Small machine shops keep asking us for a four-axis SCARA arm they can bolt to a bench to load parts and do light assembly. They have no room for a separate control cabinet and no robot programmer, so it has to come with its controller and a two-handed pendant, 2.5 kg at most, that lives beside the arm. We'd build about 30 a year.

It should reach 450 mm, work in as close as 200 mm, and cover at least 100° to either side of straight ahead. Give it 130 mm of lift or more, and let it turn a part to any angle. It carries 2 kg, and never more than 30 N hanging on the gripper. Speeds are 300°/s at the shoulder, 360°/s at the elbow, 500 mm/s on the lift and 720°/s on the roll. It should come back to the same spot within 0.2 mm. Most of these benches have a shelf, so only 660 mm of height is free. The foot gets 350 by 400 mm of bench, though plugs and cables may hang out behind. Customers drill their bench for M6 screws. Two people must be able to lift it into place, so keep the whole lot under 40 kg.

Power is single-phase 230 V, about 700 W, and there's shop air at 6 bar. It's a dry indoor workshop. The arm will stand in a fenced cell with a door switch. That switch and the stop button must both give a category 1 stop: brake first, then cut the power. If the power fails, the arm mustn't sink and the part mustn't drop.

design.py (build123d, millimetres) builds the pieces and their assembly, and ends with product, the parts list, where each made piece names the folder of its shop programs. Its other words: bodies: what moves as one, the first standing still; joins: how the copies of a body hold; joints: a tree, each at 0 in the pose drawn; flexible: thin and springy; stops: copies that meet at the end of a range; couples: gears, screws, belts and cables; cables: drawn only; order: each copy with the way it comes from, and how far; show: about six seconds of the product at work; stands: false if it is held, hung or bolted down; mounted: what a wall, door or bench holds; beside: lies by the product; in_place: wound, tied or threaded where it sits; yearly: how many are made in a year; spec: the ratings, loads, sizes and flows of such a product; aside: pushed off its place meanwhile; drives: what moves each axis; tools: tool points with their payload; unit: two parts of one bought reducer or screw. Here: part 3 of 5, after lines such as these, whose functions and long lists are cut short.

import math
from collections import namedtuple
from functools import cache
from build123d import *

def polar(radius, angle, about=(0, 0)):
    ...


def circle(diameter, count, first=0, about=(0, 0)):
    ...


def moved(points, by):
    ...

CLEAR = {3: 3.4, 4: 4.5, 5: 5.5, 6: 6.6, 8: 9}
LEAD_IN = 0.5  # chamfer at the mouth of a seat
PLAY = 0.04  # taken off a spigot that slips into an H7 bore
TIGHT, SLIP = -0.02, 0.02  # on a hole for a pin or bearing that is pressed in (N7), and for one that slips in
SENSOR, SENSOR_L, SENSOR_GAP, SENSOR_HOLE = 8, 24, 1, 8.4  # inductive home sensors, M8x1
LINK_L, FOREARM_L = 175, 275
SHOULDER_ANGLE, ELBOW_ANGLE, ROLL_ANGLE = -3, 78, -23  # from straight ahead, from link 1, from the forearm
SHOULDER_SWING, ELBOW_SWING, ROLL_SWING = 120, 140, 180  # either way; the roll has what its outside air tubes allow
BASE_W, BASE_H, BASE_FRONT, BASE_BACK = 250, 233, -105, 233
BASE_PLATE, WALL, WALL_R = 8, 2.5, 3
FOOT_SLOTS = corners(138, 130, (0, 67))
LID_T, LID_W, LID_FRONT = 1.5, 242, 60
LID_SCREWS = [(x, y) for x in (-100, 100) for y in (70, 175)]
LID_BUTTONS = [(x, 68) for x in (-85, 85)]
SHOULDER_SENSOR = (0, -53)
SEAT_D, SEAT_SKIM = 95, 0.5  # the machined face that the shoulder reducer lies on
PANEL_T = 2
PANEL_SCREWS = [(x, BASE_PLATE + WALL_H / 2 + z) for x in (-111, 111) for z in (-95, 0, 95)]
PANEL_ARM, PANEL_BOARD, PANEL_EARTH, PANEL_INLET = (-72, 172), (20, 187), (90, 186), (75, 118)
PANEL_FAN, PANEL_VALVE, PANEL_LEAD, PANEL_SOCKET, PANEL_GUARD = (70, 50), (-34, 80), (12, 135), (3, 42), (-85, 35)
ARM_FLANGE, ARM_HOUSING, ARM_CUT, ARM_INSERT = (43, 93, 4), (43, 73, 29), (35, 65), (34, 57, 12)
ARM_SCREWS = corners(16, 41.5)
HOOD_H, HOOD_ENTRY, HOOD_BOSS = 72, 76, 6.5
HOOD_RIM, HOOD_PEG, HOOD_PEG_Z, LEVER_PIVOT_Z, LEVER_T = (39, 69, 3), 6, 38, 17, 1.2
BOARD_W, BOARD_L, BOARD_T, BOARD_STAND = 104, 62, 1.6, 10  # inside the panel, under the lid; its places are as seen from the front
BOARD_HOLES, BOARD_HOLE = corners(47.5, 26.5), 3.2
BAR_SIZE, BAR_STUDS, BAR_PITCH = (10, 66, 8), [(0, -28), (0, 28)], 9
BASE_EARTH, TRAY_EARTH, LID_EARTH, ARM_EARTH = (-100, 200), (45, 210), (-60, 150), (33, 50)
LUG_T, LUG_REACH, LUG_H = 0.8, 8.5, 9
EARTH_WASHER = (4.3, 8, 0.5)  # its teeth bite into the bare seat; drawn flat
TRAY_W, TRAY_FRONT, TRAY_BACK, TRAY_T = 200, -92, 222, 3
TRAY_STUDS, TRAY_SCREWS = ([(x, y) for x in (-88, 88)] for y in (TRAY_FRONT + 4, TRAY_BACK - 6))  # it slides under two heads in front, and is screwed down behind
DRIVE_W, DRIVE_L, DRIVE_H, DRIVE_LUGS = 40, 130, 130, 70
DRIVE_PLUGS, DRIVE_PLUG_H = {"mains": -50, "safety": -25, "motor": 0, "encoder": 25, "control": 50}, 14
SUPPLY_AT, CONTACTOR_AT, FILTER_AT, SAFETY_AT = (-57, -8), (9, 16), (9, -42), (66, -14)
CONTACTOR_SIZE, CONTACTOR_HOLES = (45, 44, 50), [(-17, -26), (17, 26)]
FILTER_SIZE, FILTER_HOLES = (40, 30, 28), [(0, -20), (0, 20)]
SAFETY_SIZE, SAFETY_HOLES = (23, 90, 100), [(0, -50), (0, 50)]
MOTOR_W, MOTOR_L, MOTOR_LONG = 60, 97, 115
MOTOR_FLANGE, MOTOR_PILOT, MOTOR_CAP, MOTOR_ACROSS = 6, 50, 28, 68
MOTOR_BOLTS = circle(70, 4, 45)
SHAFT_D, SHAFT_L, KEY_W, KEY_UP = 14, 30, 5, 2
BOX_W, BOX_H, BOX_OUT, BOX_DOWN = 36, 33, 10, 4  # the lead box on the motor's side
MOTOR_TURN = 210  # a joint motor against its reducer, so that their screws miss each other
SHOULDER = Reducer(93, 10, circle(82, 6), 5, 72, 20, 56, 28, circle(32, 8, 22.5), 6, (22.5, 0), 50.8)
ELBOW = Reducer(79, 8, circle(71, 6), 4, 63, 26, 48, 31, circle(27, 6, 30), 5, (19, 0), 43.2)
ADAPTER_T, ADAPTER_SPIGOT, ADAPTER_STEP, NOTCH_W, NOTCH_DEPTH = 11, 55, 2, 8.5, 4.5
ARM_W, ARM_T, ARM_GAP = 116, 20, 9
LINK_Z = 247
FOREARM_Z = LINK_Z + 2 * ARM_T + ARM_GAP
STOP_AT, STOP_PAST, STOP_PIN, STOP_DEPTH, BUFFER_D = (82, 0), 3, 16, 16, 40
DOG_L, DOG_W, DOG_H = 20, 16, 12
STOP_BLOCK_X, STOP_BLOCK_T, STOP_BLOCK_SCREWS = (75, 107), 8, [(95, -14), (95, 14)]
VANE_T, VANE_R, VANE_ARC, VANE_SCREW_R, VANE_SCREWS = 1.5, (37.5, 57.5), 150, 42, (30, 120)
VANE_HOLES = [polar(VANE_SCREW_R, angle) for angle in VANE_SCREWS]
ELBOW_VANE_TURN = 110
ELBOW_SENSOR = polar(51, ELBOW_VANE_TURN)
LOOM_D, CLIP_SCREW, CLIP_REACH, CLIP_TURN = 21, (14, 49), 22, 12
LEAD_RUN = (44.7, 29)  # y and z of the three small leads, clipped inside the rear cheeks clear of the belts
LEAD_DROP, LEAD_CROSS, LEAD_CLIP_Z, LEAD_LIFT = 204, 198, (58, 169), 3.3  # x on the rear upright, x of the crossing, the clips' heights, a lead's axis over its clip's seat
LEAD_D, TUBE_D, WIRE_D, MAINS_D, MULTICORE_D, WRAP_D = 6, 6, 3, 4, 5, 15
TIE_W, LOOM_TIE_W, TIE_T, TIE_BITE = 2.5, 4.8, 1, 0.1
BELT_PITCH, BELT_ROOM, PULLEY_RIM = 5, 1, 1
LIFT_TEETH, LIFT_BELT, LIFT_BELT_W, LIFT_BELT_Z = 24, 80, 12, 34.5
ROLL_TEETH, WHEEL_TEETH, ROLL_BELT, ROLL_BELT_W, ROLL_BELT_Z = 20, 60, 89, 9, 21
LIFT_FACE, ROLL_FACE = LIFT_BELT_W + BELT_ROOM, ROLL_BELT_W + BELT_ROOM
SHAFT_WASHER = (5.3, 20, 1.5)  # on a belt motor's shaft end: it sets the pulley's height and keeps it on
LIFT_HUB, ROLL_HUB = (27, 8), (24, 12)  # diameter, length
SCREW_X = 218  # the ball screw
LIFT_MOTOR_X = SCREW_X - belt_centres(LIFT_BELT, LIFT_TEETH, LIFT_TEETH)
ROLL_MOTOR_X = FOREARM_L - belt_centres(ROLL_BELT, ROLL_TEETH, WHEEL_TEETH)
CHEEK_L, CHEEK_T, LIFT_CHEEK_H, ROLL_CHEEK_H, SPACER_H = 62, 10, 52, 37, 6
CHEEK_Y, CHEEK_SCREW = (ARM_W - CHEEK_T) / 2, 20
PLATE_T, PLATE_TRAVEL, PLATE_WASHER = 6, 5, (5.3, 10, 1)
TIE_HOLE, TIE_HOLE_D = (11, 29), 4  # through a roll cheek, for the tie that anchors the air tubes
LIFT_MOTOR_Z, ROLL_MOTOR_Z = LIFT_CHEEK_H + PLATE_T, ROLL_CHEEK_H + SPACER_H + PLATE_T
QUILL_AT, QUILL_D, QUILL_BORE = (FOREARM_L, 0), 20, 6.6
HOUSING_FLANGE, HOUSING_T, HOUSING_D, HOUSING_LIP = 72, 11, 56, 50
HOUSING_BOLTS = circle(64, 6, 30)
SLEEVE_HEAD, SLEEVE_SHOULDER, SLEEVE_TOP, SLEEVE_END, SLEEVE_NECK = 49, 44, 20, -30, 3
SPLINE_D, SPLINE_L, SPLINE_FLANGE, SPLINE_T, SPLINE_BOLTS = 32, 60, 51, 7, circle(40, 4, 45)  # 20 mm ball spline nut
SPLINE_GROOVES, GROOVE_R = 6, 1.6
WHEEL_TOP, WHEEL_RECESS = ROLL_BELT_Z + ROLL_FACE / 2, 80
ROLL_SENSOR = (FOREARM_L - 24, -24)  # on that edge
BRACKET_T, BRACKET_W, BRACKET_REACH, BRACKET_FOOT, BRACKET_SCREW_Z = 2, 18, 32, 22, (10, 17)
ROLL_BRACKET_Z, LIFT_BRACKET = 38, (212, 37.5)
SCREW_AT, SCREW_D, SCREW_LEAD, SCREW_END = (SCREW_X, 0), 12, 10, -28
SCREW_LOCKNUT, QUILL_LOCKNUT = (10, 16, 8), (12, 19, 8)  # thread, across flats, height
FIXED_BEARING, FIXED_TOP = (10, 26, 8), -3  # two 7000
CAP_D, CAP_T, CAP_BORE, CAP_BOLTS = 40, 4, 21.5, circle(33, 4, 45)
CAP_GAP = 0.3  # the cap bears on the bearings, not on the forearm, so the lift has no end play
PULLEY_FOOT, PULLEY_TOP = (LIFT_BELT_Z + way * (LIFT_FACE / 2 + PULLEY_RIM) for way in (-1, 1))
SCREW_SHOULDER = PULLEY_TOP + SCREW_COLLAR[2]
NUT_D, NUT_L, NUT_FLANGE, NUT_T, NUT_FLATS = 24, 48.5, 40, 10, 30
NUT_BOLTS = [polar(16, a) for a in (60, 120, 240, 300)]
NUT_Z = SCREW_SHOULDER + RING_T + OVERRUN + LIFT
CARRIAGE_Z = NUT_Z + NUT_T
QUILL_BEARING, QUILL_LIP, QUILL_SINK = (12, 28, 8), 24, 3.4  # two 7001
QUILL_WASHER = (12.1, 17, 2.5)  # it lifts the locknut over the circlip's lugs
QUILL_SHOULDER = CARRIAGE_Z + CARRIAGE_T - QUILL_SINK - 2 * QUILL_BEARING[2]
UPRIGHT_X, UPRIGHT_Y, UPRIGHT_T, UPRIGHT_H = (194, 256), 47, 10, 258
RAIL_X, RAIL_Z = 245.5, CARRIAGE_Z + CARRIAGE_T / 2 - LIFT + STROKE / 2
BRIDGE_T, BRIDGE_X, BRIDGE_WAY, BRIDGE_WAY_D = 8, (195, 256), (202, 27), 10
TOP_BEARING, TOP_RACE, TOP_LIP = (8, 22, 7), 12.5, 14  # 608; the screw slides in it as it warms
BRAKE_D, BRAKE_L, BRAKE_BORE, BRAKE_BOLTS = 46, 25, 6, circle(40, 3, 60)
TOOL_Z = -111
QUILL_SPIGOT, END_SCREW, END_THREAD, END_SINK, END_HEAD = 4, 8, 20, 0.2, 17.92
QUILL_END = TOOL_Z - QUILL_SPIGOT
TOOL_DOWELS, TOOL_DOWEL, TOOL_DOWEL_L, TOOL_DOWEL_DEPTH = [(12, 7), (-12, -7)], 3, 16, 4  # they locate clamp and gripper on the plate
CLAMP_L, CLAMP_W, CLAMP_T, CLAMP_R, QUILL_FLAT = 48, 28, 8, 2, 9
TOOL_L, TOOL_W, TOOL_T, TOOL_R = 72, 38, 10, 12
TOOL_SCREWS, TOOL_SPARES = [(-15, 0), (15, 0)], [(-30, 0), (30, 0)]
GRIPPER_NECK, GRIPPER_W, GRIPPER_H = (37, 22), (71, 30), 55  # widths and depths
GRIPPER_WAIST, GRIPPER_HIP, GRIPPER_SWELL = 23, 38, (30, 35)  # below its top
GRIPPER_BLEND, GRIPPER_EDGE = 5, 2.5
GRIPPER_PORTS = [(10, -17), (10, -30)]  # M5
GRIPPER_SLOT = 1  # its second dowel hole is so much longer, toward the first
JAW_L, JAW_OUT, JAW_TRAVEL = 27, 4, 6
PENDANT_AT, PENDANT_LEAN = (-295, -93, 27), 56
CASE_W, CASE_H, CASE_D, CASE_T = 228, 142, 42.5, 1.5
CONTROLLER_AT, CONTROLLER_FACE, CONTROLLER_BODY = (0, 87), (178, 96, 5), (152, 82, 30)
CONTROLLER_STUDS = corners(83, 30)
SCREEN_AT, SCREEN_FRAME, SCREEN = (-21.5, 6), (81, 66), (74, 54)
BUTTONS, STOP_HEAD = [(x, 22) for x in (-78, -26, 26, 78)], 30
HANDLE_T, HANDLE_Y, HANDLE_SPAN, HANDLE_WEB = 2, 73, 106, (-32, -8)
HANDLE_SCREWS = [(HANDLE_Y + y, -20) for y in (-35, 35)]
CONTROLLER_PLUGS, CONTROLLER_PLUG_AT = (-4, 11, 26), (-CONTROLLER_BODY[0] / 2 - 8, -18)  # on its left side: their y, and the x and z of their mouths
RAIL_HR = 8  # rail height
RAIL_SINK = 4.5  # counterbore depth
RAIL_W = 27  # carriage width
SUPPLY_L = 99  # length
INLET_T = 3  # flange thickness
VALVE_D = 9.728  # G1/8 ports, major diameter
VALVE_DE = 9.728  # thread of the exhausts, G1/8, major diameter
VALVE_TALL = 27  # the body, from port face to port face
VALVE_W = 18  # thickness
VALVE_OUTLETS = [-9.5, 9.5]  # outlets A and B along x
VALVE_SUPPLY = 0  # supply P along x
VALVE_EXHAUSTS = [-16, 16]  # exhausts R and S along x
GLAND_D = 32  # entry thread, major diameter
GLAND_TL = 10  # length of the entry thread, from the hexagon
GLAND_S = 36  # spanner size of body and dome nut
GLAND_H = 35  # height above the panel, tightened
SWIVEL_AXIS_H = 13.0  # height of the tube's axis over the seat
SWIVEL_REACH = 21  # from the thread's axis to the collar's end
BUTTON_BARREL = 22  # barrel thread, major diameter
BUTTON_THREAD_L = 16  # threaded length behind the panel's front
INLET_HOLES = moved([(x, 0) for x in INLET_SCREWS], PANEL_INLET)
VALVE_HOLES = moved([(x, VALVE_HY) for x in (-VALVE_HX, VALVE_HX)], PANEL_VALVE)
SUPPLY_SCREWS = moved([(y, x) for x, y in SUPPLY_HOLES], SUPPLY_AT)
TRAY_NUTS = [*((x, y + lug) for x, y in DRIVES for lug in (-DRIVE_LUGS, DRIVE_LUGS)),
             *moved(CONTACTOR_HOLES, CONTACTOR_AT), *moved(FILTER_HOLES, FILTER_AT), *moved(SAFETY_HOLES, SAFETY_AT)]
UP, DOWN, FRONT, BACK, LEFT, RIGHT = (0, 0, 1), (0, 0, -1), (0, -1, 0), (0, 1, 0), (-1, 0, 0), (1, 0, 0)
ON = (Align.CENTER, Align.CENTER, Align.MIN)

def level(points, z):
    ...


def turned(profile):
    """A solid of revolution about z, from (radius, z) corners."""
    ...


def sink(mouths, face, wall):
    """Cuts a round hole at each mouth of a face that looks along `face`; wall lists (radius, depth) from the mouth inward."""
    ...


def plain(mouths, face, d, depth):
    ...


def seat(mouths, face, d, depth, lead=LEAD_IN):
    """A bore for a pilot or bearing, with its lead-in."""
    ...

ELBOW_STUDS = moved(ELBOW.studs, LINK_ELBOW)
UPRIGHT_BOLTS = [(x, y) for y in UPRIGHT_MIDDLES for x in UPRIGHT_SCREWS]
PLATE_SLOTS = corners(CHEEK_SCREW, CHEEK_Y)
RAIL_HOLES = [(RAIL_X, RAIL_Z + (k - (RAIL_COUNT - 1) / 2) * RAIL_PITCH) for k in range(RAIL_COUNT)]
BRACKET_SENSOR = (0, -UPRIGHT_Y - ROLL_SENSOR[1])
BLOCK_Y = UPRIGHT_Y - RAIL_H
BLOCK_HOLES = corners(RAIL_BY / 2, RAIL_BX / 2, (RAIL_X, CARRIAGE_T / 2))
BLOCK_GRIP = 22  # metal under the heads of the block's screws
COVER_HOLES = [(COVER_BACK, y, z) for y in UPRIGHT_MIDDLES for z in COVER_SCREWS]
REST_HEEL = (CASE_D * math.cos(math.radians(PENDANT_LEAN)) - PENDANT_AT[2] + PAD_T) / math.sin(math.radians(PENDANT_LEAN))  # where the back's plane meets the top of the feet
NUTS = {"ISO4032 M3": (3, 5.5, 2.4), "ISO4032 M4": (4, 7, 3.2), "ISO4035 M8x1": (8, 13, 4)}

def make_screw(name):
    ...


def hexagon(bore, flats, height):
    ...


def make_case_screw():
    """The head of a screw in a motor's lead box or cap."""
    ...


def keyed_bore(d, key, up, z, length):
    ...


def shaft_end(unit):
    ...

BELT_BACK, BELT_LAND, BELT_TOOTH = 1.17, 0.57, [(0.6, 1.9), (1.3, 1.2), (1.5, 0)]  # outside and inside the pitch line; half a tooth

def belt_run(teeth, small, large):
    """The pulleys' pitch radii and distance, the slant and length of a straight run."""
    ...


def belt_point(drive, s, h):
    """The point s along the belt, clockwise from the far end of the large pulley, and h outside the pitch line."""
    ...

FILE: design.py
def make_belt(drive, width):
    r1, r2, c, slant, _ = belt_run(*drive)
    tooth = [(-u, depth) for u, depth in BELT_TOOTH[::-1]] + BELT_TOOTH
    with BuildPart() as belt:
        with BuildSketch():
            with BuildLine():
                near, far = (polar(r + BELT_BACK, 90 + math.degrees(slant), (x, 0)) for r, x in ((r1, 0), (r2, c)))
                Line(near, far)
                ThreePointArc(far, (c + r2 + BELT_BACK, 0), (far[0], -far[1]))
                Line((far[0], -far[1]), (near[0], -near[1]))
                ThreePointArc((near[0], -near[1]), (-r1 - BELT_BACK, 0), near)
            make_face()
            Polygon(*[belt_point(drive, (k + 0.5) * BELT_PITCH + u, -BELT_LAND - depth) for k in range(drive[0]) for u, depth in tooth][::-1], align=None, mode=Mode.SUBTRACT)
        extrude(amount=width / 2, both=True)
    return belt.part


def pulley_teeth(teeth, first):
    """first: the angle of a groove."""
    r = teeth * BELT_PITCH / math.tau - BELT_LAND
    with BuildSketch() as rim:
        Circle(r - 0.03)
        with PolarLocations(r, teeth, first):
            SlotCenterToCenter(1.2, 3.1, mode=Mode.SUBTRACT)
    return rim.sketch


def flanged_teeth(teeth, first, face):
    """The belt's middle is z = 0."""
    with BuildPart() as blank:
        extrude(pulley_teeth(teeth, first), amount=face / 2, both=True)
        with Locations((0, 0, -face / 2 - PULLEY_RIM), (0, 0, face / 2)):
            Cylinder(round(teeth * BELT_PITCH / math.tau) + 2, PULLEY_RIM, align=ON)
    return blank.part


def make_screw_pulley():
    with BuildPart() as pulley:
        add(flanged_teeth(LIFT_TEETH, 180 / LIFT_TEETH, LIFT_FACE))
        keyed_bore(FIXED_BEARING[0], *SCREW_KEY, PULLEY_FOOT - LIFT_BELT_Z, PULLEY_TOP - PULLEY_FOOT)
    return pulley.part


def make_motor_pulley(teeth, first, face, hub, shaft_z):
    """The hub is on top, and the counterbore's floor lies at the shaft's end."""
    top = face / 2 + PULLEY_RIM
    with BuildPart() as pulley:
        add(flanged_teeth(teeth, first, face))
        with Locations((0, 0, top)):
            Cylinder(hub[0] / 2, hub[1], align=ON)
        keyed_bore(SHAFT_D, KEY_W, KEY_UP, -top, 2 * top + hub[1])
        plain([(0, 0, -top)], DOWN, SHAFT_WASHER[1] + 0.5, top + shaft_z)
        plain([(0, -hub[0] / 2, top + hub[1] / 2)], FRONT, 4, hub[0] / 2)  # M4 set screw
    return pulley.part


def make_roll_wheel():
    with BuildPart() as wheel:
        extrude(Pos(0, 0, WHEEL_TOP) * pulley_teeth(WHEEL_TEETH, 180 / WHEEL_TEETH - ROLL_ANGLE), amount=-ROLL_FACE)
        plain([(0, 0, SLEEVE_TOP)], UP, WHEEL_RECESS, ROLL_FACE)
        plain([(0, 0, WHEEL_TOP)], UP, WHEEL_RECESS, VANE_T)
        seat([(0, 0, WHEEL_TOP - VANE_T)], UP, SPLINE_D, ROLL_FACE)
        plain(level(SPLINE_BOLTS, WHEEL_TOP), UP, CLEAR[4], ROLL_FACE)
    return wheel.part


BRIDGE_TOP = UPRIGHT_H + BRIDGE_T
SCREW_KEY, BRAKE_KEY, SCREW_KEY_L = (3, 1.2), (2, 0.8), 12  # width, height over the shaft; DIN 6885


def make_screw_key(tight=0):
    """It is pressed into the ball screw's keyseat (P9)."""
    width, up = SCREW_KEY
    with BuildPart() as key:
        with BuildSketch(Plane.YZ.offset(FIXED_BEARING[0] / 2 + up)):
            with Locations((0, LIFT_BELT_Z)):
                SlotOverall(SCREW_KEY_L, width + tight, rotation=90)
        extrude(amount=-width)
    return key.part


def make_ball_screw():  # its ball track is left plain
    journal, body, neck, end, top = FIXED_BEARING[0] / 2, SCREW_D / 2, (TOP_BEARING[0] - 0.01) / 2, BRAKE_BORE / 2 - 0.01, BRIDGE_TOP + 14
    with BuildPart() as screw:
        add(turned([(0, SCREW_END), (journal - LEAD_IN, SCREW_END), (journal, SCREW_END + LEAD_IN), (journal, SCREW_SHOULDER), (body, SCREW_SHOULDER), (body, UPRIGHT_H),
                    (neck, UPRIGHT_H), (neck, BRIDGE_TOP), (end, BRIDGE_TOP), (end, top - LEAD_IN), (end - LEAD_IN, top), (0, top)]))
        add(make_screw_key(TIGHT), mode=Mode.SUBTRACT)
        with Locations((BRAKE_BORE / 2 + BRAKE_KEY[1], 0, BRIDGE_TOP + 3)):
            Box(BRAKE_KEY[0], BRAKE_KEY[0] - 0.02, 8, align=(Align.MAX, Align.CENTER, Align.MIN))
    return screw.part


def make_ball_nut():
    with BuildPart() as nut:
        with BuildSketch():
            Circle(NUT_FLANGE / 2)
            Rectangle(NUT_FLATS, NUT_FLANGE + 1, mode=Mode.INTERSECT)
        extrude(amount=NUT_T)
        Cylinder((NUT_D - PLAY) / 2, NUT_L, align=ON)
        plain([(0, 0, 0)], DOWN, SCREW_D + 0.1, NUT_L)
        sink(level(NUT_BOLTS, 0), DOWN, [(3.7, 0), (3.7, 4.5), (CLEAR[4] / 2, 4.5), (CLEAR[4] / 2, NUT_T)])
    return nut.part


QUILL_CLIP_Z = QUILL_SHOULDER + 2 * QUILL_BEARING[2]
QUILL_NUT_Z = QUILL_CLIP_Z + QUILL_WASHER[2]
QUILL_TOP = QUILL_NUT_Z + QUILL_LOCKNUT[2] + 1


def make_quill():
    r, journal, c = (QUILL_D - 0.03) / 2, QUILL_BEARING[0] / 2, LEAD_IN
    with BuildPart() as quill:
        add(turned([(QUILL_BORE / 2, QUILL_END), (r - c, QUILL_END), (r, QUILL_END + c), (r, QUILL_SHOULDER), (journal, QUILL_SHOULDER), (journal, QUILL_TOP - c), (journal - c, QUILL_TOP),
                    (QUILL_BORE / 2, QUILL_TOP)]))
        plain(level(circle(QUILL_D + 0.6, SPLINE_GROOVES), QUILL_END), DOWN, 2 * GROOVE_R, QUILL_SHOULDER - QUILL_END)
        plain([(0, 0, QUILL_END)], DOWN, END_SCREW, END_THREAD)  # M8
        with Locations((0, -QUILL_FLAT, TOOL_Z + CLAMP_T / 2)):  # the set screw's flat, which clocks the tool
            Box(QUILL_D, 2, 4.1, align=(Align.CENTER, Align.MAX, Align.CENTER), mode=Mode.SUBTRACT)
    return quill.part


def make_spline_nut():
    """The underside of its flange is z = 0."""
    with BuildPart() as nut:
        Cylinder(SPLINE_FLANGE / 2, SPLINE_T, align=ON)
        with Locations((0, 0, SPLINE_T - SPLINE_L)):
            Cylinder((SPLINE_D - PLAY) / 2, SPLINE_L, align=ON)
        with BuildSketch(Plane.XY.offset(SPLINE_T)):
            Circle(QUILL_D / 2 + 0.05)
            with Locations(*circle(QUILL_D + 0.6, SPLINE_GROOVES)):  # the rows of balls
                Circle(GROOVE_R - 0.04, mode=Mode.SUBTRACT)
        extrude(amount=-SPLINE_L, mode=Mode.SUBTRACT)
        plain(level(SPLINE_BOLTS, 0), DOWN, CLEAR[4], SPLINE_T)
    return nut.part


def make_brake_body():
    with BuildPart() as brake:
        add(turned([(9, 0), (BRAKE_D / 2, 0), (BRAKE_D / 2, BRAKE_L), (5.5, BRAKE_L), (5.5, 7.1), (17, 7.1), (17, 2.9), (9, 2.9)]))
        plain(level(BRAKE_BOLTS, 0), DOWN, CLEAR[3], BRAKE_L)
    return brake.part


def make_brake_disc():
    with BuildPart() as disc:
        add(turned([(0, 3), (16.5, 3), (16.5, 7), (5.25, 7), (5.25, 11), (0, 11)]))
        keyed_bore(BRAKE_BORE, *BRAKE_KEY, 3, 8)
    return disc.part


# ---------------------------------------------------------------- gripper

GRIPPER_PINS, GUIDE_T = [(x, -41) for x in (-14.5, 14.5)], 2.5


def make_gripper_body():
    (neck, thin), (wide, thick) = (w / 2 for w in GRIPPER_NECK), (w / 2 for w in GRIPPER_W)
    foot = GUIDE_T - GRIPPER_H
    with BuildPart() as body:
        with BuildSketch(Plane.XZ) as front:
            half = [(wide, foot), (wide, -GRIPPER_HIP), (neck, -GRIPPER_WAIST), (neck, 0)]
            Polygon(*half, *((-x, z) for x, z in half[::-1]), align=None)
            fillet([v for v in front.vertices() if abs(v.Y + GRIPPER_WAIST) < 0.1], 6)
        extrude(amount=thick, both=True)
        with BuildSketch(Plane.YZ) as side:
            half = [(thick, foot), (thick, -GRIPPER_SWELL[1]), (thin, -GRIPPER_SWELL[0]), (thin, 0)]
            Polygon(*half, *((-y, z) for y, z in half[::-1]), align=None)
            fillet([v for v in side.vertices() if foot + 1 < v.Y < -1], GRIPPER_BLEND)
        extrude(amount=wide, both=True, mode=Mode.INTERSECT)
        fillet([e for e in body.edges() if abs(e.center().X) > neck - 0.1 and abs(e.center().Y) > thin - 0.1 and -GRIPPER_HIP < e.center().Z < -1], GRIPPER_EDGE)
        with Locations((0, 0, foot)):  # the jaws' track
            Box(2 * wide, 16.1, 5.1, align=ON, mode=Mode.SUBTRACT)
        with BuildSketch(Plane.XZ.offset(thin)):  # recess of the type plate
            with Locations((0, -11)):
                RectangleRounded(24, 14, 3)
        extrude(amount=-0.3, mode=Mode.SUBTRACT)
        plain([(x, -thick, z) for x, z in GRIPPER_PINS], FRONT, 10, 3)
        plain([(x, -thick, -46) for x in (4.5, 27.5)], FRONT, 3, 5)
        sink([(x, thick, z) for x, z in GRIPPER_PORTS], BACK, [(5.5, 0), (5.5, thick - thin), (2.5, thick - thin), (2.5, thick - thin + 6)])
        plain(level(TOOL_SCREWS, 0), UP, 4, 9)
        seat(level(TOOL_DOWELS[:1], 0), UP, TOOL_DOWEL + SLIP, TOOL_DOWEL_DEPTH, 0.3)
        with BuildSketch():
            with Locations(TOOL_DOWELS[1]):
                SlotCenterToCenter(GRIPPER_SLOT, TOOL_DOWEL + SLIP, rotation=math.degrees(math.atan2(*TOOL_DOWELS[0][::-1])))
        extrude(amount=-TOOL_DOWEL_DEPTH, mode=Mode.SUBTRACT)
    return body.part


def make_gripper_guide():
    """The steel strips that carry the jaws, their middle stop, and the levers' pivots."""
    wide, thick = (w / 2 for w in GRIPPER_W)
    with BuildPart() as guide:
        with Locations(*((0, way * (thick + 5.05) / 2, -GRIPPER_H) for way in (1, -1))):
            Box(2 * wide, thick - 5.05, GUIDE_T, align=ON)
        with Locations((0, 0, -GRIPPER_H - JAW_OUT)):
            Box(5, 2 * thick + 1, JAW_OUT + GUIDE_T, align=ON)
        with Locations(*(Plane((x, 3 - thick, z), z_dir=FRONT) for x, z in GRIPPER_PINS)):
            add(turned([(0, 0), (4.4, 0), (4.4, 2.8), (3, 2.8), (3, 1.5), (2, 1.5), (2, 2.8), (0, 2.8)]))
    return guide.part


def make_gripper_jaw():
    """Closed, against the middle stop."""
    with BuildPart() as jaw:
        with BuildSketch(Plane.YZ.offset(2.5)):
            half = [(13, -JAW_OUT), (13, -0.5), (5, -0.5), (5, GUIDE_T + 0.05), (8, GUIDE_T + 0.05), (8, GUIDE_T + 5.05)]
            Polygon(*half, *((-y, z) for y, z in half[::-1]), align=None)
        extrude(amount=JAW_L)
        plain([(x, 0, -JAW_OUT) for x in (9, 23)], DOWN, 4, 8)  # M4, for the user's fingers
    return jaw.part


# ---------------------------------------------------------------- electrics

def make_drive():
    """A book-size servo drive, lying on its back with its sockets up."""
    with BuildPart() as drive:
        Box(DRIVE_W, 2 * DRIVE_LUGS + 10, 3, align=ON)
        Box(DRIVE_W, DRIVE_L, DRIVE_H, align=ON)
        with Locations(*((DRIVE_W / 2, 0, z) for z in range(12, 85, 9))):  # cooling fins
            Box(20, DRIVE_L, 6, mode=Mode.SUBTRACT)
        with Locations(*((0, y, DRIVE_H) for y in DRIVE_PLUGS.values())):
            Box(24, 22, 8, mode=Mode.SUBTRACT)
        plain([(0, y, 0) for y in (-DRIVE_LUGS, DRIVE_LUGS)], DOWN, CLEAR[4], 3)
    return drive.part


def make_drive_plugs():
    with BuildPart() as plugs:
        with BuildSketch(Plane.XY.offset(DRIVE_H - 4)) as keyed:
            with Locations(*((0, y) for y in DRIVE_PLUGS.values())):
                Rectangle(23.6, 21.6)
            chamfer(keyed.vertices().group_by(Axis.X)[0], 3)
        extrude(amount=DRIVE_PLUG_H + 4)
    return plugs.part


def lugged_box(size, holes):
    with BuildPart() as box:
        Box(*size, align=ON)
        with BuildSketch():
            with Locations(*holes):
                RectangleRounded(10, 11, 2)
        extrude(amount=3)
        plain(level(holes, 0), DOWN, CLEAR[4], 3)
    return box.part


def make_contactor():
    with BuildPart() as contactor:
        add(lugged_box(CONTACTOR_SIZE, CONTACTOR_HOLES))
        plain([(x, y, CONTACTOR_SIZE[2]) for x in range(-18, 19, 9) for y in (-17, 17)], UP, 6, 2)  # terminal screws
    return contactor.part


def make_safety_relay():
    with BuildPart() as relay:
        add(lugged_box(SAFETY_SIZE, SAFETY_HOLES))
        plain([(x, y, SAFETY_SIZE[2]) for x in (-7.5, -2.5, 2.5, 7.5) for y in (-38, -30, 30, 38)], UP, 4, 2)  # terminal screws
    return relay.part


def make_arm_socket():
    """The housing on the panel's outside, z = 0, with its insert."""
    width, length, height = ARM_HOUSING
    with BuildPart() as socket:
        with BuildSketch():
            RectangleRounded(*ARM_FLANGE[:2], 4)
        extrude(amount=ARM_FLANGE[2])
        with BuildSketch():
            RectangleRounded(width, length, 5)
        extrude(amount=height)
        with BuildSketch():
            RectangleRounded(*ARM_INSERT[:2], 2)
        extrude(amount=-ARM_INSERT[2])
        with BuildSketch(Plane.XY.offset(height)):
            RectangleRounded(*HOOD_RIM[:2], 3)
        extrude(amount=HOOD_RIM[2])
        plain(level(ARM_SCREWS, 0), DOWN, CLEAR[4], ARM_FLANGE[2])
    return socket.part


def make_arm_lever():
    """The stirrup, shut over the hood's two pegs; its pivots on the housing and its rollers are left out"""
    width, length, _ = ARM_HOUSING
    with BuildPart() as lever:
        with BuildSketch(Plane.XZ):
            with Locations((0, LEVER_PIVOT_Z), (0, HOOD_PEG_Z), (-width / 2, HOOD_PEG_Z)):
                Circle(HOOD_PEG)
            make_hull()
            with Locations((HOOD_PEG, HOOD_PEG_Z)):
                SlotCenterToCenter(2 * HOOD_PEG, HOOD_PEG, mode=Mode.SUBTRACT)
        extrude(amount=length / 2 + LEVER_T, both=True)
        Box(width + 1, length, 2 * HOOD_H, mode=Mode.SUBTRACT)
    return lever.part


HOOD_MOUTH = (0, ARM_HOUSING[1] / 2 + HOOD_BOSS, HOOD_ENTRY)


def make_arm_hood():
    """Its contacts are left out"""
    with BuildPart() as hood:
        with BuildSketch(Plane.XY.offset(ARM_HOUSING[2])):
            RectangleRounded(*ARM_HOUSING[:2], 5)
        extrude(amount=HOOD_H)
        fillet(hood.edges().group_by(Axis.Z)[-1], 4)
        with BuildSketch(Plane.XY.offset(ARM_HOUSING[2])):
            RectangleRounded(HOOD_RIM[0] + 0.1, HOOD_RIM[1] + 0.1, 3)
        extrude(amount=HOOD_RIM[2], mode=Mode.SUBTRACT)
        with Locations(Plane((0, 0, HOOD_PEG_Z), z_dir=BACK)):
            Cylinder(HOOD_PEG / 2, ARM_HOUSING[1] + HOOD_PEG)
        with Locations(Plane(HOOD_MOUTH, z_dir=FRONT)):
            Cylinder(GLAND_S / 2 + 2, 2 * HOOD_BOSS, align=ON)
        plain([HOOD_MOUTH], BACK, GLAND_D, GLAND_TL + 2)  # M32x1.5
    return hood.part


GUARD_IN = 15


def make_guard_socket():
    """M12, A-coded, on a wall at z = 0."""
    return turned([(0, -GUARD_IN), (8, -GUARD_IN), (8, 0), (10, 0), (10, 4), (7.5, 4), (7.5, 12), (6, 12), (6, 4), (4, 4), (4, 11), (0, 11)])


BAR_TERMINALS = [(0, k * BAR_PITCH) for k in range(-2, 3)]


def make_earth_bar():
    """It lies on z = 0; the wires enter from the front, each under a screw of its own."""
    with BuildPart() as bar:
        Box(*BAR_SIZE, align=ON)
        plain(level(BAR_STUDS, 0), DOWN, CLEAR[4], BAR_SIZE[2])
        plain(level(BAR_TERMINALS, BAR_SIZE[2]), UP, WIRE_D + 0.4, BAR_SIZE[2] - 1)
        with Locations(*(Plane((BAR_SIZE[0] / 2, y, BAR_SIZE[2] / 2), z_dir=RIGHT) for _, y in BAR_TERMINALS)):
            add(make_case_screw())
    return bar.part


SOCKET_D, SOCKET_OUT, SOCKET_IN, PLUG_L = 24, 12, 14, 50


def make_pendant_socket():
    r = SOCKET_D / 2
    return turned([(0, -SOCKET_IN), (r, -SOCKET_IN), (r, 0), (r + 3, 0), (r + 3, 2), (r, 2), (r, SOCKET_OUT), (0, SOCKET_OUT)])


def make_pendant_plug():
    r = SOCKET_D / 2
    return turned([(r, 4), (r + 2.5, 4), (r + 2.5, 18), (r, 18), (r, 36), (7, PLUG_L), (0, PLUG_L), (0, SOCKET_OUT), (r, SOCKET_OUT)])


def make_cable_bush():
    """Its slit legs snap out under the bridge."""
    r, foot = BRIDGE_WAY_D / 2 - 0.05, -BRIDGE_T - 0.1
    with BuildPart() as bush:
        add(turned([(4, foot - 2), (r - 0.3, foot - 2), (r + 0.45, foot), (r, foot), (r, 0), (r + 1.5, 0), (r + 1.5, 1), (4, 1)]))
        with Locations((0, 0, foot - 2)):
            for turn in (0, 90):
                Box(2 * BRIDGE_WAY_D, 1.5, BRIDGE_T + 1, rotation=(0, 0, turn), align=ON, mode=Mode.SUBTRACT)
    return bush.part


def make_lead_clip():
    """Its sticky base lies on z = 0, and three leads run along x."""
    with BuildPart() as clip:
        Box(16, 16, 1.5, align=ON)
        with Locations((0, 0, 1.5)):
            Box(8, 3 * WIRE_D + 2.6, WIRE_D + 1.6, align=ON)
            Box(8, 3 * WIRE_D + 0.6, WIRE_D + 0.6, align=ON, mode=Mode.SUBTRACT)
    return clip.part


def make_lug():
    """A ring terminal for M4, with its barrel bent up."""
    with BuildPart() as lug:
        with BuildSketch():
            Circle(4)
            Rectangle(LUG_REACH, 3, align=(Align.MIN, Align.CENTER))
            Circle(2.15, mode=Mode.SUBTRACT)
        extrude(amount=LUG_T)
        with Locations((LUG_REACH, 0)):
            Cylinder(2, LUG_H, align=ON)
    return lug.part


def make_tray_stud():
    """DIN 923 M4 x 3, a slotted screw with a shoulder."""
    with BuildPart() as stud:
        add(turned([(0, -5), (1.6, -5), (2, -4.6), (2, 0), (2.75, 0), (2.75, 3.2), (5.5, 3.2), (5.5, 5.6), (0, 5.6)]))
        with Locations((0, 0, 5.6)):
            Box(11, 1, 2.4, mode=Mode.SUBTRACT)
    return stud.part


def make_silencer():
    r = VALVE_DE / 2
    return turned([(0, -6), (r, -6), (r, 0), (6.5, 0), (6.5, 4), (5, 4), (4, 16), (0, 16)])


def make_air_plug():
    r = VALVE_D / 2
    with BuildPart() as plug:
        add(turned([(2.5, -6), (r, -6), (r, 5), (4.5, 5), (4.5, 9), (3.5, 10), (3.5, 12), (4.5, 13), (4.5, 15), (3.5, 16), (3.5, 21), (2.5, 21)]))
        add(hexagon(6, 13, 5))
    return plug.part


def make_loom_clip():
    """A rubber-lined P-clip; its screw is at the origin and the loom runs along x."""
    r = LOOM_D / 2
    with BuildPart() as clip:
        with BuildSketch(Plane.YZ):
            with Locations((CLIP_REACH, r + 2)):
                Circle(r + 2)
            with Locations(((CLIP_REACH - 6) / 2, 1)):
                Rectangle(CLIP_REACH + 6, 2)
            with Locations((CLIP_REACH, r + 2)):
                Circle(r + 0.2, mode=Mode.SUBTRACT)
        extrude(amount=6, both=True)
        plain([(0, 0, 0)], DOWN, CLEAR[5], 2)
    return clip.part


def hull_of(strands, grown):
    with BuildSketch() as outline:
        for x, y, d in strands:
            with Locations((x, y)):
                Circle(d / 2 + grown)
        make_hull()
    return outline.sketch

def make_tie(*strands, width=TIE_W):
    """A cable tie drawn tight round what runs along z; each strand is (x, y, diameter), and the head lies beyond the last."""
    x, y, d = strands[-1]
    with BuildPart() as tie:
        with BuildSketch():
            add(hull_of(strands, TIE_T - TIE_BITE))
            with Locations((x + d / 2 + 2, y)):
                Rectangle(4, 4.5)
            add(hull_of(strands, -TIE_BITE), mode=Mode.SUBTRACT)
        extrude(amount=width / 2, both=True)
    return tie.part


KEY_PITCH = 11.3
KEYS = [*((-75.5, 28 - k * KEY_PITCH, 9, 7) for k in range(4)), (-75.5, -22.5, 10, 8), *((-59.5 + 12.5 * k, -34.5, 9.5, 8) for k in range(7)),
        *((31 + i * KEY_PITCH, 31.5 - k * KEY_PITCH, 8.5, 8.5) for i in range(3) for k in range(7) if i or k < 6),
        *((70.5 + i * KEY_PITCH / 2, 31.5 - k * KEY_PITCH, 8.5, 8.5) for i, k in ((0, 1), (-1, 2), (1, 2), (0, 3))),
        *((70.5, 31.5 - k * KEY_PITCH, 18, 8.5) for k in (4, 5))]
FASCIA_Z = CONTROLLER_FACE[2] - 0.6


def make_controller_case():
    with BuildPart() as case:
        with BuildSketch():
            RectangleRounded(*CONTROLLER_FACE[:2], 3)
        extrude(amount=CONTROLLER_FACE[2])
        chamfer(case.edges().group_by(Axis.Z)[-1], 1)
        with BuildSketch(Plane.XY.offset(CONTROLLER_FACE[2])):
            RectangleRounded(CONTROLLER_FACE[0] - 7, CONTROLLER_FACE[1] - 7, 1.5)
            with Locations(SCREEN_AT):
                RectangleRounded(*SCREEN_FRAME, 1.5, mode=Mode.SUBTRACT)
        extrude(amount=FASCIA_Z - CONTROLLER_FACE[2], mode=Mode.SUBTRACT)
        with Locations((SCREEN_AT[0], SCREEN_AT[1] + 2, CONTROLLER_FACE[2])):
            Box(*SCREEN, 4, mode=Mode.SUBTRACT)
        with Locations((0, 0, -CONTROLLER_BODY[2])):
            Box(*CONTROLLER_BODY, align=ON)
        with Locations(*level(CONTROLLER_STUDS, -7)):
            Cylinder(1.5, 7, align=ON)
    return case.part


def make_controller_screen():
    with BuildPart() as screen:
        with Locations((SCREEN_AT[0], SCREEN_AT[1] + 2, CONTROLLER_FACE[2] - 2)):
            Box(SCREEN[0] - 0.2, SCREEN[1] - 0.2, 1.5, align=ON)
    return screen.part


def make_controller_keys():
    with BuildPart() as keys:
        with BuildSketch(Plane.XY.offset(FASCIA_Z)):
            for x, y, w, h in KEYS:
                with Locations((x, y)):
                    RectangleRounded(w, h, 1.2)
        extrude(amount=0.8)
    return keys.part


def make_controller_plugs():
    """A strip of plug-in screw terminals."""
    x, z = CONTROLLER_PLUG_AT
    with BuildPart() as plugs:
        with Locations((x, CONTROLLER_PLUGS[1], z)):
            Box(-CONTROLLER_BODY[0] / 2 - x, CONTROLLER_PLUGS[2] - CONTROLLER_PLUGS[0] + 15, 10, align=(Align.MIN, Align.CENTER, Align.CENTER))
    return plugs.part


STOP_DEEP = 34


def make_stop_body():
    r = BUTTON_BARREL / 2
    return turned([(0, -STOP_DEEP), (r - 1, -STOP_DEEP), (r - 1, -BUTTON_THREAD_L), (r, -BUTTON_THREAD_L), (r, 0), (r + 1.5, 0), (r + 1.5, 2), (7, 2), (7, 12), (0, 12)])


def make_stop_head():
    r = STOP_HEAD / 2
    with BuildPart() as head:
        with BuildSketch(Plane.XZ):
            with BuildLine():
                Polyline((0, 19), (0, 16), (7.1, 16), (7.1, 7), (r, 7), (r, 12))
                ThreePointArc((r, 12), (0.6 * r, 17), (0, 19))
            make_face()
        revolve(axis=Axis.Z)
    return head.part


def make_small_gland():
    """M16, on a wall at z = 0."""
    with BuildPart() as gland:
        add(turned([(4.6, -8), (8, -8), (8, 0), (9, 0), (9, 19), (6.5, 24), (4.6, 24)]))
        add(hexagon(12, 20, 5))
    return gland.part


def make_usb_socket():
    """At the end of the controller's lead; the lead enters at x = 0."""
    with BuildPart() as socket:
        with BuildSketch(Plane.YZ):
            RectangleRounded(16, 9, 3)
        extrude(amount=24)
        with Locations((24, 0, 0)):
            Box(18, 12.5, 5.1, mode=Mode.SUBTRACT)
    return socket.part


# ---------------------------------------------------------------- where everything stands

BASE = Location()
TRAY = Pos(0, 0, BASE_PLATE)
PANEL = Plane((0, BASE_BACK, 0), x_dir=LEFT, z_dir=BACK).location
LINK = Pos(0, 0, LINK_Z) * Rot(0, 0, SHOULDER_ANGLE - 90)
FOREARM = LINK * Pos(LINK_L, 0, FOREARM_Z - LINK_Z) * Rot(0, 0, ELBOW_ANGLE)
SPINDLE = FOREARM * Pos(QUILL_AT) * Rot(0, 0, ROLL_ANGLE)
SCREW = FOREARM * Pos(SCREW_AT)
CARRIAGE = FOREARM * Pos(0, 0, CARRIAGE_Z)
TOOL = SPINDLE * Pos(0, 0, TOOL_Z)
GRIPPER = TOOL * Pos(0, 0, -TOOL_T)
PENDANT = Pos(PENDANT_AT) * Rot(PENDANT_LEAN, 0, 0)
CONTROLLER = PENDANT * Pos(CONTROLLER_AT)
FLIP = Rot(180, 0, 0)
SHOULDER_UNIT = Pos(0, 0, BASE_H - BASE_PLATE + SEAT_SKIM) * Rot(0, 0, -60)
ELBOW_UNIT = FOREARM * FLIP
SHOULDER_MOTOR, ELBOW_MOTOR = (at * Pos(0, 0, -unit.flange - ADAPTER_T) * Rot(0, 0, MOTOR_TURN) * FLIP for at, unit in ((SHOULDER_UNIT, SHOULDER), (ELBOW_UNIT, ELBOW)))
LIFT_PLATE, ROLL_PLATE = FOREARM * Pos(LIFT_MOTOR_X, 0, LIFT_MOTOR_Z), FOREARM * Pos(ROLL_MOTOR_X, 0, ROLL_MOTOR_Z)
LIFT_MOTOR, ROLL_MOTOR = LIFT_PLATE * Rot(0, 0, -90), ROLL_PLATE * Rot(0, 0, -90)
LIFT_PULLEY, ROLL_PULLEY = LIFT_MOTOR * Pos(0, 0, LIFT_BELT_Z - LIFT_MOTOR_Z), ROLL_MOTOR * Pos(0, 0, ROLL_BELT_Z - ROLL_MOTOR_Z)
SCREW_PULLEY = SCREW * Pos(0, 0, LIFT_BELT_Z)
RAIL = FOREARM * Plane((RAIL_X, UPRIGHT_Y, RAIL_Z), x_dir=UP, z_dir=FRONT).location
CLIP = FOREARM * Pos(CLIP_SCREW) * Rot(0, 0, CLIP_TURN)
OUTSIDE = PANEL * Pos(0, 0, PANEL_T)
VALVE = OUTSIDE * Pos(PANEL_VALVE)
FAN = PANEL * Pos(PANEL_FAN) * FLIP * Rot(0, 0, -90)
BOARD = OUTSIDE * Pos(*PANEL_BOARD, -BOARD_STAND) * Rot(0, 180, 0)
BAR = PANEL * Pos(PANEL_EARTH) * FLIP
ARM_SOCKET = OUTSIDE * Pos(PANEL_ARM)
GLAND = ARM_SOCKET * Plane(HOOD_MOUTH, z_dir=BACK).location
REST = PENDANT * Pos(0, REST_HEEL, -CASE_D) * Rot(-PENDANT_LEAN, 0, 0)
DOGS = [Pos(0, 0, BASE_H) * Rot(0, 0, way * (SHOULDER_SWING + STOP_PAST) - 90) * Pos(STOP_AT[0], way * (BUFFER_D + DOG_W) / 2) for way in (1, -1)]
VANES = [LINK * Pos(0, 0, -VANE_T), LINK * Pos(LINK_L, 0, ARM_T) * Rot(0, 0, ELBOW_VANE_TURN)]
SENSOR_BRACKETS = [FOREARM * Pos(ROLL_SENSOR[0], -UPRIGHT_Y, ROLL_BRACKET_Z) * Rot(0, 0, 180), FOREARM * Plane((*LIFT_BRACKET, UPRIGHT_H), x_dir=BACK, z_dir=RIGHT).location]
SUPPLY = TRAY * Pos(*SUPPLY_AT, TRAY_T) * Rot(0, 0, -90)
HANDLES = [PENDANT * Pos(0, HANDLE_Y) * Rot(0, 0, turn) * Pos(CASE_W / 2, 0) for turn in (0, 180)]
USB_SOCKET = Pos(PENDANT_AT[0] - 8, PENDANT_AT[1] + 19, 4.5) * Rot(0, 0, 180)


def on(frame, mouths, face=UP):
    """Places for parts whose own +z looks along `face` at each mouth."""
    return [frame * Plane(mouth, z_dir=face).location for mouth in mouths]


def spot(frame, at):
    return (frame * Pos(at)).position


def heading(frame, way):
    return (spot(frame, way) - frame.position).normalized()


SWIVELS = [GRIPPER * Plane((x, GRIPPER_NECK[1] / 2, z), x_dir=LEFT, z_dir=BACK).location for x, z in GRIPPER_PORTS]
FITTINGS = on(VALVE, [(x, VALVE_TALL / 2, VALVE_W / 2) for x in VALVE_OUTLETS], BACK)
AIR_INLET, *EXHAUSTS = on(VALVE, [(x, -VALVE_TALL / 2, VALVE_W / 2) for x in (VALVE_SUPPLY, *VALVE_EXHAUSTS)], FRONT)
# Every target passes its sensor sideways. The lift's sensor sees the side of the rail's block over the last 8 mm of the stroke and the overrun.
SENSORS = {"shoulder": Pos(*SHOULDER_SENSOR, LINK_Z - VANE_T - SENSOR_GAP) * FLIP, "elbow": FOREARM * Pos(*ELBOW_SENSOR, VANE_T + SENSOR_GAP - ARM_T - ARM_GAP),
           "lift": SENSOR_BRACKETS[1] * Pos(*BRACKET_SENSOR, RAIL_X - RAIL_W / 2 - SENSOR_GAP - LIFT_BRACKET[0]) * FLIP, "roll": FOREARM * Pos(*ROLL_SENSOR, WHEEL_TOP + SENSOR_GAP)}
EARTHS = {"base": Pos(*BASE_EARTH, BASE_H - BASE_PLATE) * FLIP * Rot(0, 0, 90), "tray": TRAY * Pos(*TRAY_EARTH, TRAY_T),
          "lid": Pos(*LID_EARTH, BASE_H) * FLIP, "forearm": FOREARM * Pos(ARM_EARTH)}
LUGS = {name: at * Pos(0, 0, EARTH_WASHER[2]) for name, at in EARTHS.items()}
BAR_WASHERS = on(BAR, level(BAR_STUDS, BAR_SIZE[2]))
SHAFT_ENDS = [at for motor in (LIFT_MOTOR, ROLL_MOTOR) for at in on(motor, [(0, 0, -SHAFT_L)], DOWN)]
LEAD_CLIPS = [FOREARM * Plane(at, x_dir=along, z_dir=face).location for at, along, face in (
    *(((x, CHEEK_Y - CHEEK_T / 2, LEAD_RUN[1]), RIGHT, FRONT) for x in (LIFT_MOTOR_X, ROLL_MOTOR_X)), *(((LEAD_DROP, UPRIGHT_Y, z), UP, FRONT) for z in LEAD_CLIP_Z),
    ((SCREW_X, -UPRIGHT_Y, LEAD_CLIP_Z[0]), RIGHT, BACK), ((LEAD_CROSS, 0, 0), BACK, UP))]
FOOT_BOLTS = [(x, y - 9) for x, y in FOOT_SLOTS if x < 0 or y > 0]  # the front right slot is empty
HANDLE_HOLES = [(at - HANDLE_Y, z) for at, z in HANDLE_SCREWS]


def set_screw(pulley, face, hub):
    return on(pulley, [(0, -SHAFT_D / 2 - 5, face / 2 + PULLEY_RIM + hub[1] / 2)], FRONT)


def raised(places, z):
    return [at * Pos(0, 0, z) for at in places]


# Screws and nuts: name, standard, places
FASTENERS = {
    "Lid screw": ("ISO4762 M4x8", on(BASE, level(LID_SCREWS, BASE_H + LID_T))),
    "Lid button screw": ("ISO7380 M4x8", on(BASE, level(LID_BUTTONS, BASE_H + LID_T))),
    "Panel screw": ("ISO7380 M4x8", on(OUTSIDE, level(PANEL_SCREWS, 0))),
    "Inlet screw": ("ISO10642 M3x10", on(OUTSIDE, level(INLET_HOLES, INLET_T + 0.16))),
    "Valve screw": ("ISO4762 M3x25", on(OUTSIDE, level(VALVE_HOLES, VALVE_W))),
    "Panel nut": ("ISO4032 M3", on(PANEL, level(INLET_HOLES + VALVE_HOLES, 0), DOWN)),
    "Arm socket screw": ("ISO4762 M4x12", on(ARM_SOCKET, level(ARM_SCREWS, ARM_FLANGE[2]))),
    "Arm socket nut": ("ISO4032 M4", on(ARM_SOCKET, level(ARM_SCREWS, -PANEL_T), DOWN)),
    "Earth screw": ("ISO4762 M4x8", raised([LUGS["base"], LUGS["forearm"]], LUG_T)),
    "Earth nut": ("ISO4032 M4", raised([LUGS["tray"], LUGS["lid"]], LUG_T) + raised(BAR_WASHERS, EARTH_WASHER[2])),
    "Tray screw": ("ISO4762 M4x10", on(TRAY, level(TRAY_SCREWS, TRAY_T))),
    "Unit screw": ("ISO4762 M4x6", on(TRAY, level(TRAY_NUTS, TRAY_T + 3))),
    "Supply screw": ("ISO10642 M3x5", on(TRAY, level(SUPPLY_SCREWS, 0), DOWN)),  # the supply takes 3 mm of screw at most
    "Board screw": ("ISO4762 M3x6", on(BOARD, level(BOARD_HOLES, BOARD_T))),
    "Shoulder motor screw": ("ISO4762 M5x16", on(SHOULDER_MOTOR, level(MOTOR_BOLTS, MOTOR_FLANGE))),
    "Shoulder shaft screw": ("ISO4762 M5x12", on(SHOULDER_UNIT, [(0, 0, shaft_end(SHOULDER) + 2)])),
    "Shoulder flange screw": ("ISO4762 M5x25", on(SHOULDER_UNIT, level(SHOULDER.bolts, BASE_PLATE - SEAT_SKIM))),
    "Shoulder output screw": ("ISO4762 M6x16", on(LINK, level(SHOULDER.studs, ARM_T - SHOULDER.stud - 0.5))),
    "Vane screw": ("ISO7380 M3x8", on(VANES[0], level(VANE_HOLES, 0), DOWN) + on(VANES[1], level(VANE_HOLES, VANE_T))),
    "Stop block screw": ("ISO4762 M5x20", on(LINK, level(STOP_BLOCK_SCREWS, ELBOW.stud + 0.5), DOWN)),
    "Shoulder sensor nut": ("ISO4035 M8x1", on(BASE, level([SHOULDER_SENSOR], BASE_H))),
    "Elbow motor screw": ("ISO4762 M5x16", on(ELBOW_MOTOR, level(MOTOR_BOLTS, MOTOR_FLANGE))),
    "Elbow shaft screw": ("ISO4762 M5x12", on(ELBOW_UNIT, [(0, 0, shaft_end(ELBOW) + 2)])),
    "Elbow flange screw": ("ISO4762 M4x25", on(FOREARM, level(ELBOW.bolts, ELBOW.flange + ADAPTER_T - NOTCH_DEPTH))),
    "Elbow output screw": ("ISO4762 M5x20", on(LINK, level(ELBOW_STUDS, ELBOW.stud + 0.5), DOWN)),
    "Elbow sensor nut": ("ISO4035 M8x1", on(FOREARM, level([ELBOW_SENSOR], -ARM_T), DOWN)),
    "Clip screw": ("ISO4762 M5x12", on(CLIP, [(0, 0, 2)])),
    "Lift motor screw": ("ISO4762 M5x12", on(LIFT_MOTOR, level(MOTOR_BOLTS, MOTOR_FLANGE))),
    "Roll motor screw": ("ISO4762 M5x12", on(ROLL_MOTOR, level(MOTOR_BOLTS, MOTOR_FLANGE))),
    "Lift bracket screw": ("ISO4762 M5x70", on(LIFT_PLATE, level(PLATE_SLOTS, PLATE_WASHER[2]))),
    "Roll bracket screw": ("ISO4762 M5x60", on(ROLL_PLATE, level(PLATE_SLOTS, PLATE_WASHER[2]))),
    "Lift set screw": ("ISO4026 M4x5", set_screw(LIFT_PULLEY, LIFT_FACE, LIFT_HUB)),
    "Roll set screw": ("ISO4026 M4x5", set_screw(ROLL_PULLEY, ROLL_FACE, ROLL_HUB)),
    "Pulley screw": ("ISO4762 M5x12", raised(SHAFT_ENDS, SHAFT_WASHER[2])),
    "Housing screw": ("ISO4762 M3x16", on(FOREARM, level(moved(HOUSING_BOLTS, QUILL_AT), 3.5 - ARM_T - HOUSING_T), DOWN)),
    "Spline screw": ("ISO4762 M4x20", on(SPINDLE, level(SPLINE_BOLTS, WHEEL_TOP + SPLINE_T))),
    "Cap screw": ("ISO4762 M3x12", on(SCREW, level(CAP_BOLTS, -ARM_T - CAP_GAP - CAP_T), DOWN)),
    "Ball nut screw": ("ISO4762 M4x16", on(SCREW, level(NUT_BOLTS, NUT_Z + 4.5), DOWN)),
    "Block screw": ("ISO4762 M3x25", on(CARRIAGE, [(x, BLOCK_Y - BLOCK_GRIP, z) for x, z in BLOCK_HOLES], FRONT)),
    "Rail screw": ("ISO4762 M3x12", on(FOREARM, [(x, UPRIGHT_Y - RAIL_HR + RAIL_SINK, z) for x, z in RAIL_HOLES], FRONT)),
    "Sensor bracket screw": ("ISO4762 M3x8", [at for bracket in SENSOR_BRACKETS for at in on(bracket, [(0, -BRACKET_T, z) for z in BRACKET_SCREW_Z], FRONT)]),
    "Bracket sensor nut": ("ISO4035 M8x1", [at for bracket in SENSOR_BRACKETS for z, face in ((BRACKET_T, UP), (0, DOWN)) for at in on(bracket, level([BRACKET_SENSOR], z), face)]),
    "Upright screw": ("ISO4762 M5x25", on(FOREARM, level(UPRIGHT_BOLTS, 5.5 - ARM_T), DOWN)),
    "Bridge screw": ("ISO4762 M5x20", on(FOREARM, level(UPRIGHT_BOLTS, BRIDGE_TOP))),
    "Brake screw": ("ISO4762 M3x30", on(SCREW, level(BRAKE_BOLTS, BRIDGE_TOP + BRAKE_L))),
    "Cover screw": ("ISO7380 M4x10", on(FOREARM, COVER_HOLES, LEFT)),
    "Clamp set screw": ("ISO4026 M4x5", on(TOOL, [(0, -QUILL_FLAT - 5, CLAMP_T / 2)], FRONT)),
    "End screw": ("ISO10642 M8x20", on(TOOL, [(0, 0, END_SINK - TOOL_T)], DOWN)),
    "Gripper screw": ("ISO4762 M4x25", on(TOOL, level(TOOL_SCREWS, CLAMP_T))),
    "Controller nut": ("ISO4032 M3", on(CONTROLLER, level(CONTROLLER_STUDS, -CASE_T), DOWN)),
    "Handle screw": ("ISO7380 M4x8", [at for side in HANDLES for at in on(side, [(HANDLE_T, y, z) for y, z in HANDLE_HOLES], RIGHT)]),
}


def fasten(name):
    standard, places = FASTENERS[name]
    piece = hexagon(*NUTS[standard]) if standard in NUTS else make_screw(standard)
    return [at * piece for at in places]


# ---------------------------------------------------------------- cables

def route(body, frame, d, *turns):
    """A cable laid in straights from corner to corner, with bends of 3.3 diameters."""
    ends = [spot(frame, at) for at in turns]
    ways = [(b - a).normalized() for a, b in zip(ends, ends[1:])]
    points = [(body, ends[0], ways[0])]
    for at, come, go in zip(ends[1:], ways, ways[1:]):
        radius, half = 3.3 * d, math.radians(come.get_angle(go)) / 2
        reach, rise = radius * math.tan(half), radius / math.cos(half) - radius
        points += [(body, at - come * reach, come), (body, at + (go - come).normalized() * rise, (come + go).normalized()), (body, at + go * reach, go)]
    return points + [(body, ends[-1], ways[-1])]


def hang(*stops):
    """A cable that curves freely through (body, point) or (body, point, direction)."""
    points = []
    for k, (body, at, *way) in enumerate(stops):
        before, after = at - stops[max(k - 1, 0)][1], stops[min(k + 1, len(stops) - 1)][1] - at
        points.append((body, at, way[0] if way else (before.normalized() * after.length + after.normalized() * before.length).normalized()))
    return points


def held(body, frame, *points):
    return [(body, spot(frame, at)) for at in points]


def aimed(body, frame, at, way):
    return body, spot(frame, at), heading(frame, way)


def frames(points):
    """A frame at each point of a bundle: z runs along it, and x starts upward and is carried on without twist."""
    side, places = Vector(UP), []
    for _, at, way in points:
        side = (side - way * side.dot(way)).normalized()
        places.append(Plane(at, x_dir=side, z_dir=way).location)
    return places


def beside(points, across):
    """A strand of a bundle, at that place of its section."""
    return [aimed(body, frame, across[:2], UP) for (body, *_), frame in zip(points, frames(points))]


def cable(d, points, finish="black rubber"):
    return {"d": d, "finish": finish, "through": [[body, [round(v, 3) for v in at], [round(v, 4) for v in way]] for body, at, way in points]}


# The loom hangs in a loop beside and behind the base, which is long enough for both joints' whole ranges; it has a wrap-round sleeve.
LOOM = hang(*(aimed("forearm", CLIP, (x, CLIP_REACH, LOOM_D / 2 + 2), RIGHT) for x in (-16, 10)),
            *held("base", BASE, (135, -30, 268), (178, 150, 190), (224, 310, 101), (232, 430, 58), (165, 510, 72), (105, 505, 160), (90, 472, 270)),
            aimed("base", BASE, (81, 385, 330), (-1, -8, 0)), aimed("base", GLAND, (0, 0, GLAND_H + 5), DOWN), aimed("base", GLAND, (0, 0, -GLAND_TL - 2), DOWN))
# Sections of bundles: each strand's x, y and diameter
PAIR = [(x, 0, TUBE_D) for x in (TUBE_D / 2, -TUBE_D / 2)]
QUAD = [(x, y, LEAD_D) for y in (LEAD_D / 2, -LEAD_D / 2) for x in (LEAD_D / 2, -LEAD_D / 2)]
BUNDLED = [(x, -LEAD_D - TUBE_D / 2, d) for x, _, d in PAIR[::-1]]
RIDERS = [(*polar((LOOM_D + TUBE_D) / 2, angle), TUBE_D) for angle in (-25, -51)]
# The four leads of the belt motors go round the elbow motor together, and on in a wrap.
LEAD_BUNDLE = hang(aimed("forearm", FOREARM, (31, -49, 77), (-8, 0, -1)), *held("forearm", FOREARM, (19, -49, 75), (-10, -46, 66), (-36, -30, 53), (-47, 0, 38)),
                   aimed("forearm", FOREARM, (-44, 28, 26), (1, 3, -1)))
# The air tubes hang in a loop from the gripper to a tie through the front roll cheek; it is long enough for the whole lift and roll.
ANCHOR = FOREARM * Plane((ROLL_MOTOR_X + TIE_HOLE[0], -(ARM_W + TUBE_D) / 2 - 0.2, ROLL_CHEEK_H - 1.5), x_dir=DOWN, z_dir=LEFT).location
ANCHORED = [*((x, -TUBE_D / 2 - 0.2 - y, 4 * TIE_BITE) for x in (-1.5, 5) for y in (0, CHEEK_T)), *PAIR[::-1]]  # the corners of the cheek above its hole, and the tubes
TUBE_LOOP = hang(aimed("quill", TOOL, (-67, 11, -40), (-4, -3, 0)), *held("carriage", FOREARM, (192, 4, -143), (185, -40, -127), (192, -95, -98), (206, -150, -56)),
                 *held("forearm", FOREARM, (216, -163, -12), (218, -128, 17), (210, -90, 31), (194, -68, 36)), aimed("forearm", ANCHOR, (0, 0, 0), UP))
TUBE_TIES = [frames(TUBE_LOOP)[k] for k in (0, 3)]
BUNDLE, LEAD_TIES, LOOM_TIES = frames(LEAD_BUNDLE)[1], [frames(LEAD_BUNDLE)[k] for k in (0, 3)], [frames(LOOM)[k] for k in (3, 6)]


def air_tube(k):
    """From the gripper, up past the cover and round the elbow motor, then along the loom to the valve."""
    port, valve = SWIVELS[1 - k], FITTINGS[k]
    sag = ([(121, -64, 39), (70, -63, 52)], [(121, -64, 25), (70, -63, 42)])[k]
    bow = [(x, y, z - 7 * k) for x, y, z in ((-12, -57, 83), (-42, -42, 72), (-57, -10, 55), (-57, 35, 38), (-35, 70, 34))]
    return hang(*(aimed("quill", port, (SWIVEL_REACH + x, 0, SWIVEL_AXIS_H), RIGHT) for x in (-2, 6)), *beside(TUBE_LOOP, PAIR[1 - k])[:-1], aimed("forearm", ANCHOR, PAIR[1 - k][:2], UP),
                *held("forearm", FOREARM, *sag), aimed("forearm", BUNDLE, BUNDLED[1 - k][:2], (0.4, 0, 1)), *held("forearm", FOREARM, *bow),
                beside(LOOM, polar(LOOM_D / 2 + TUBE_D, -15 - 24 * k))[1], *beside(LOOM, RIDERS[k])[2:7], *held("base", BASE, (70 - 15 * k, 440, 130)),
                aimed("base", valve, (0, 40, 62), FRONT), aimed("base", valve, (0, 0, 24), DOWN), aimed("base", valve, (0, 0, 14), DOWN))


def lead_start(length, k):
    return MOTOR_W / 2 + 5, (k - 0.5) * 8, length - BOX_DOWN - BOX_H


def motor_lead(motor, k, place, *stops):
    """k = 0 is a motor's power lead and 1 its encoder lead; place is its strand in the loom."""
    strand = beside(LOOM, polar(7.1, 60 * place))
    return hang(aimed("forearm", motor, lead_start(MOTOR_L, k), DOWN), *stops, strand[0]) + strand[1:]


def small_lead(place, *turns):
    """A sensor's lead, the brake's or the earth wire, over the forearm and along the loom."""
    strand = beside(LOOM, polar(2.6, 72 * place))
    x, y, z = (FOREARM.inverse() * Pos(strand[0][1])).position
    return route("forearm", FOREARM, WIRE_D, *turns, (*polar(-24, CLIP_TURN, (x, y)), z), (x, y, z)) + strand[1:]


def along_cheeks(row):
    """Out under the cover, through the clips, and behind the elbow motor."""
    return *((x, LEAD_RUN[0], LEAD_RUN[1] + row * WIRE_D) for x in (174, 45)), (0, 49, 46 + row * WIRE_D), (-30, 42, 45)


def down_upright(row, top):
    """From that height down through the rear upright's clips, and on along the cheeks."""
    return *((LEAD_DROP - row * WIRE_D, UPRIGHT_Y - LEAD_LIFT, z) for z in (top, LEAD_RUN[1] + row * WIRE_D)), *along_cheeks(row)


def under_belts(start):
    """Away from the carriage to the front upright's clip, down, across the forearm, and on along the cheeks."""
    y, z = LEAD_LIFT - UPRIGHT_Y, LEAD_CLIP_Z[0] + WIRE_D
    return *up_from(start, z), (230, y, z), (LEAD_CROSS, y, z), (LEAD_CROSS, y, LEAD_LIFT), (LEAD_CROSS, 40, LEAD_LIFT), *along_cheeks(-1)


def sensor_end(name, frame=FOREARM):
    return tuple((frame.inverse() * SENSORS[name] * Pos(0, 0, SENSOR_L)).position)


def in_base(d, *turns, finish="black rubber"):
    return cable(d, route("base", BASE, d, *turns), finish)


DRIVE_TOP, FILTER_TOP, CONTACTOR_TOP, SAFETY_TOP, SUPPLY_END = (
    BASE_PLATE + TRAY_T + h for h in (DRIVE_H + DRIVE_PLUG_H, FILTER_SIZE[2], CONTACTOR_SIZE[2] - 2, SAFETY_SIZE[2], 12))
SUPPLY_FRONT = SUPPLY_AT[1] - SUPPLY_L / 2 + 3
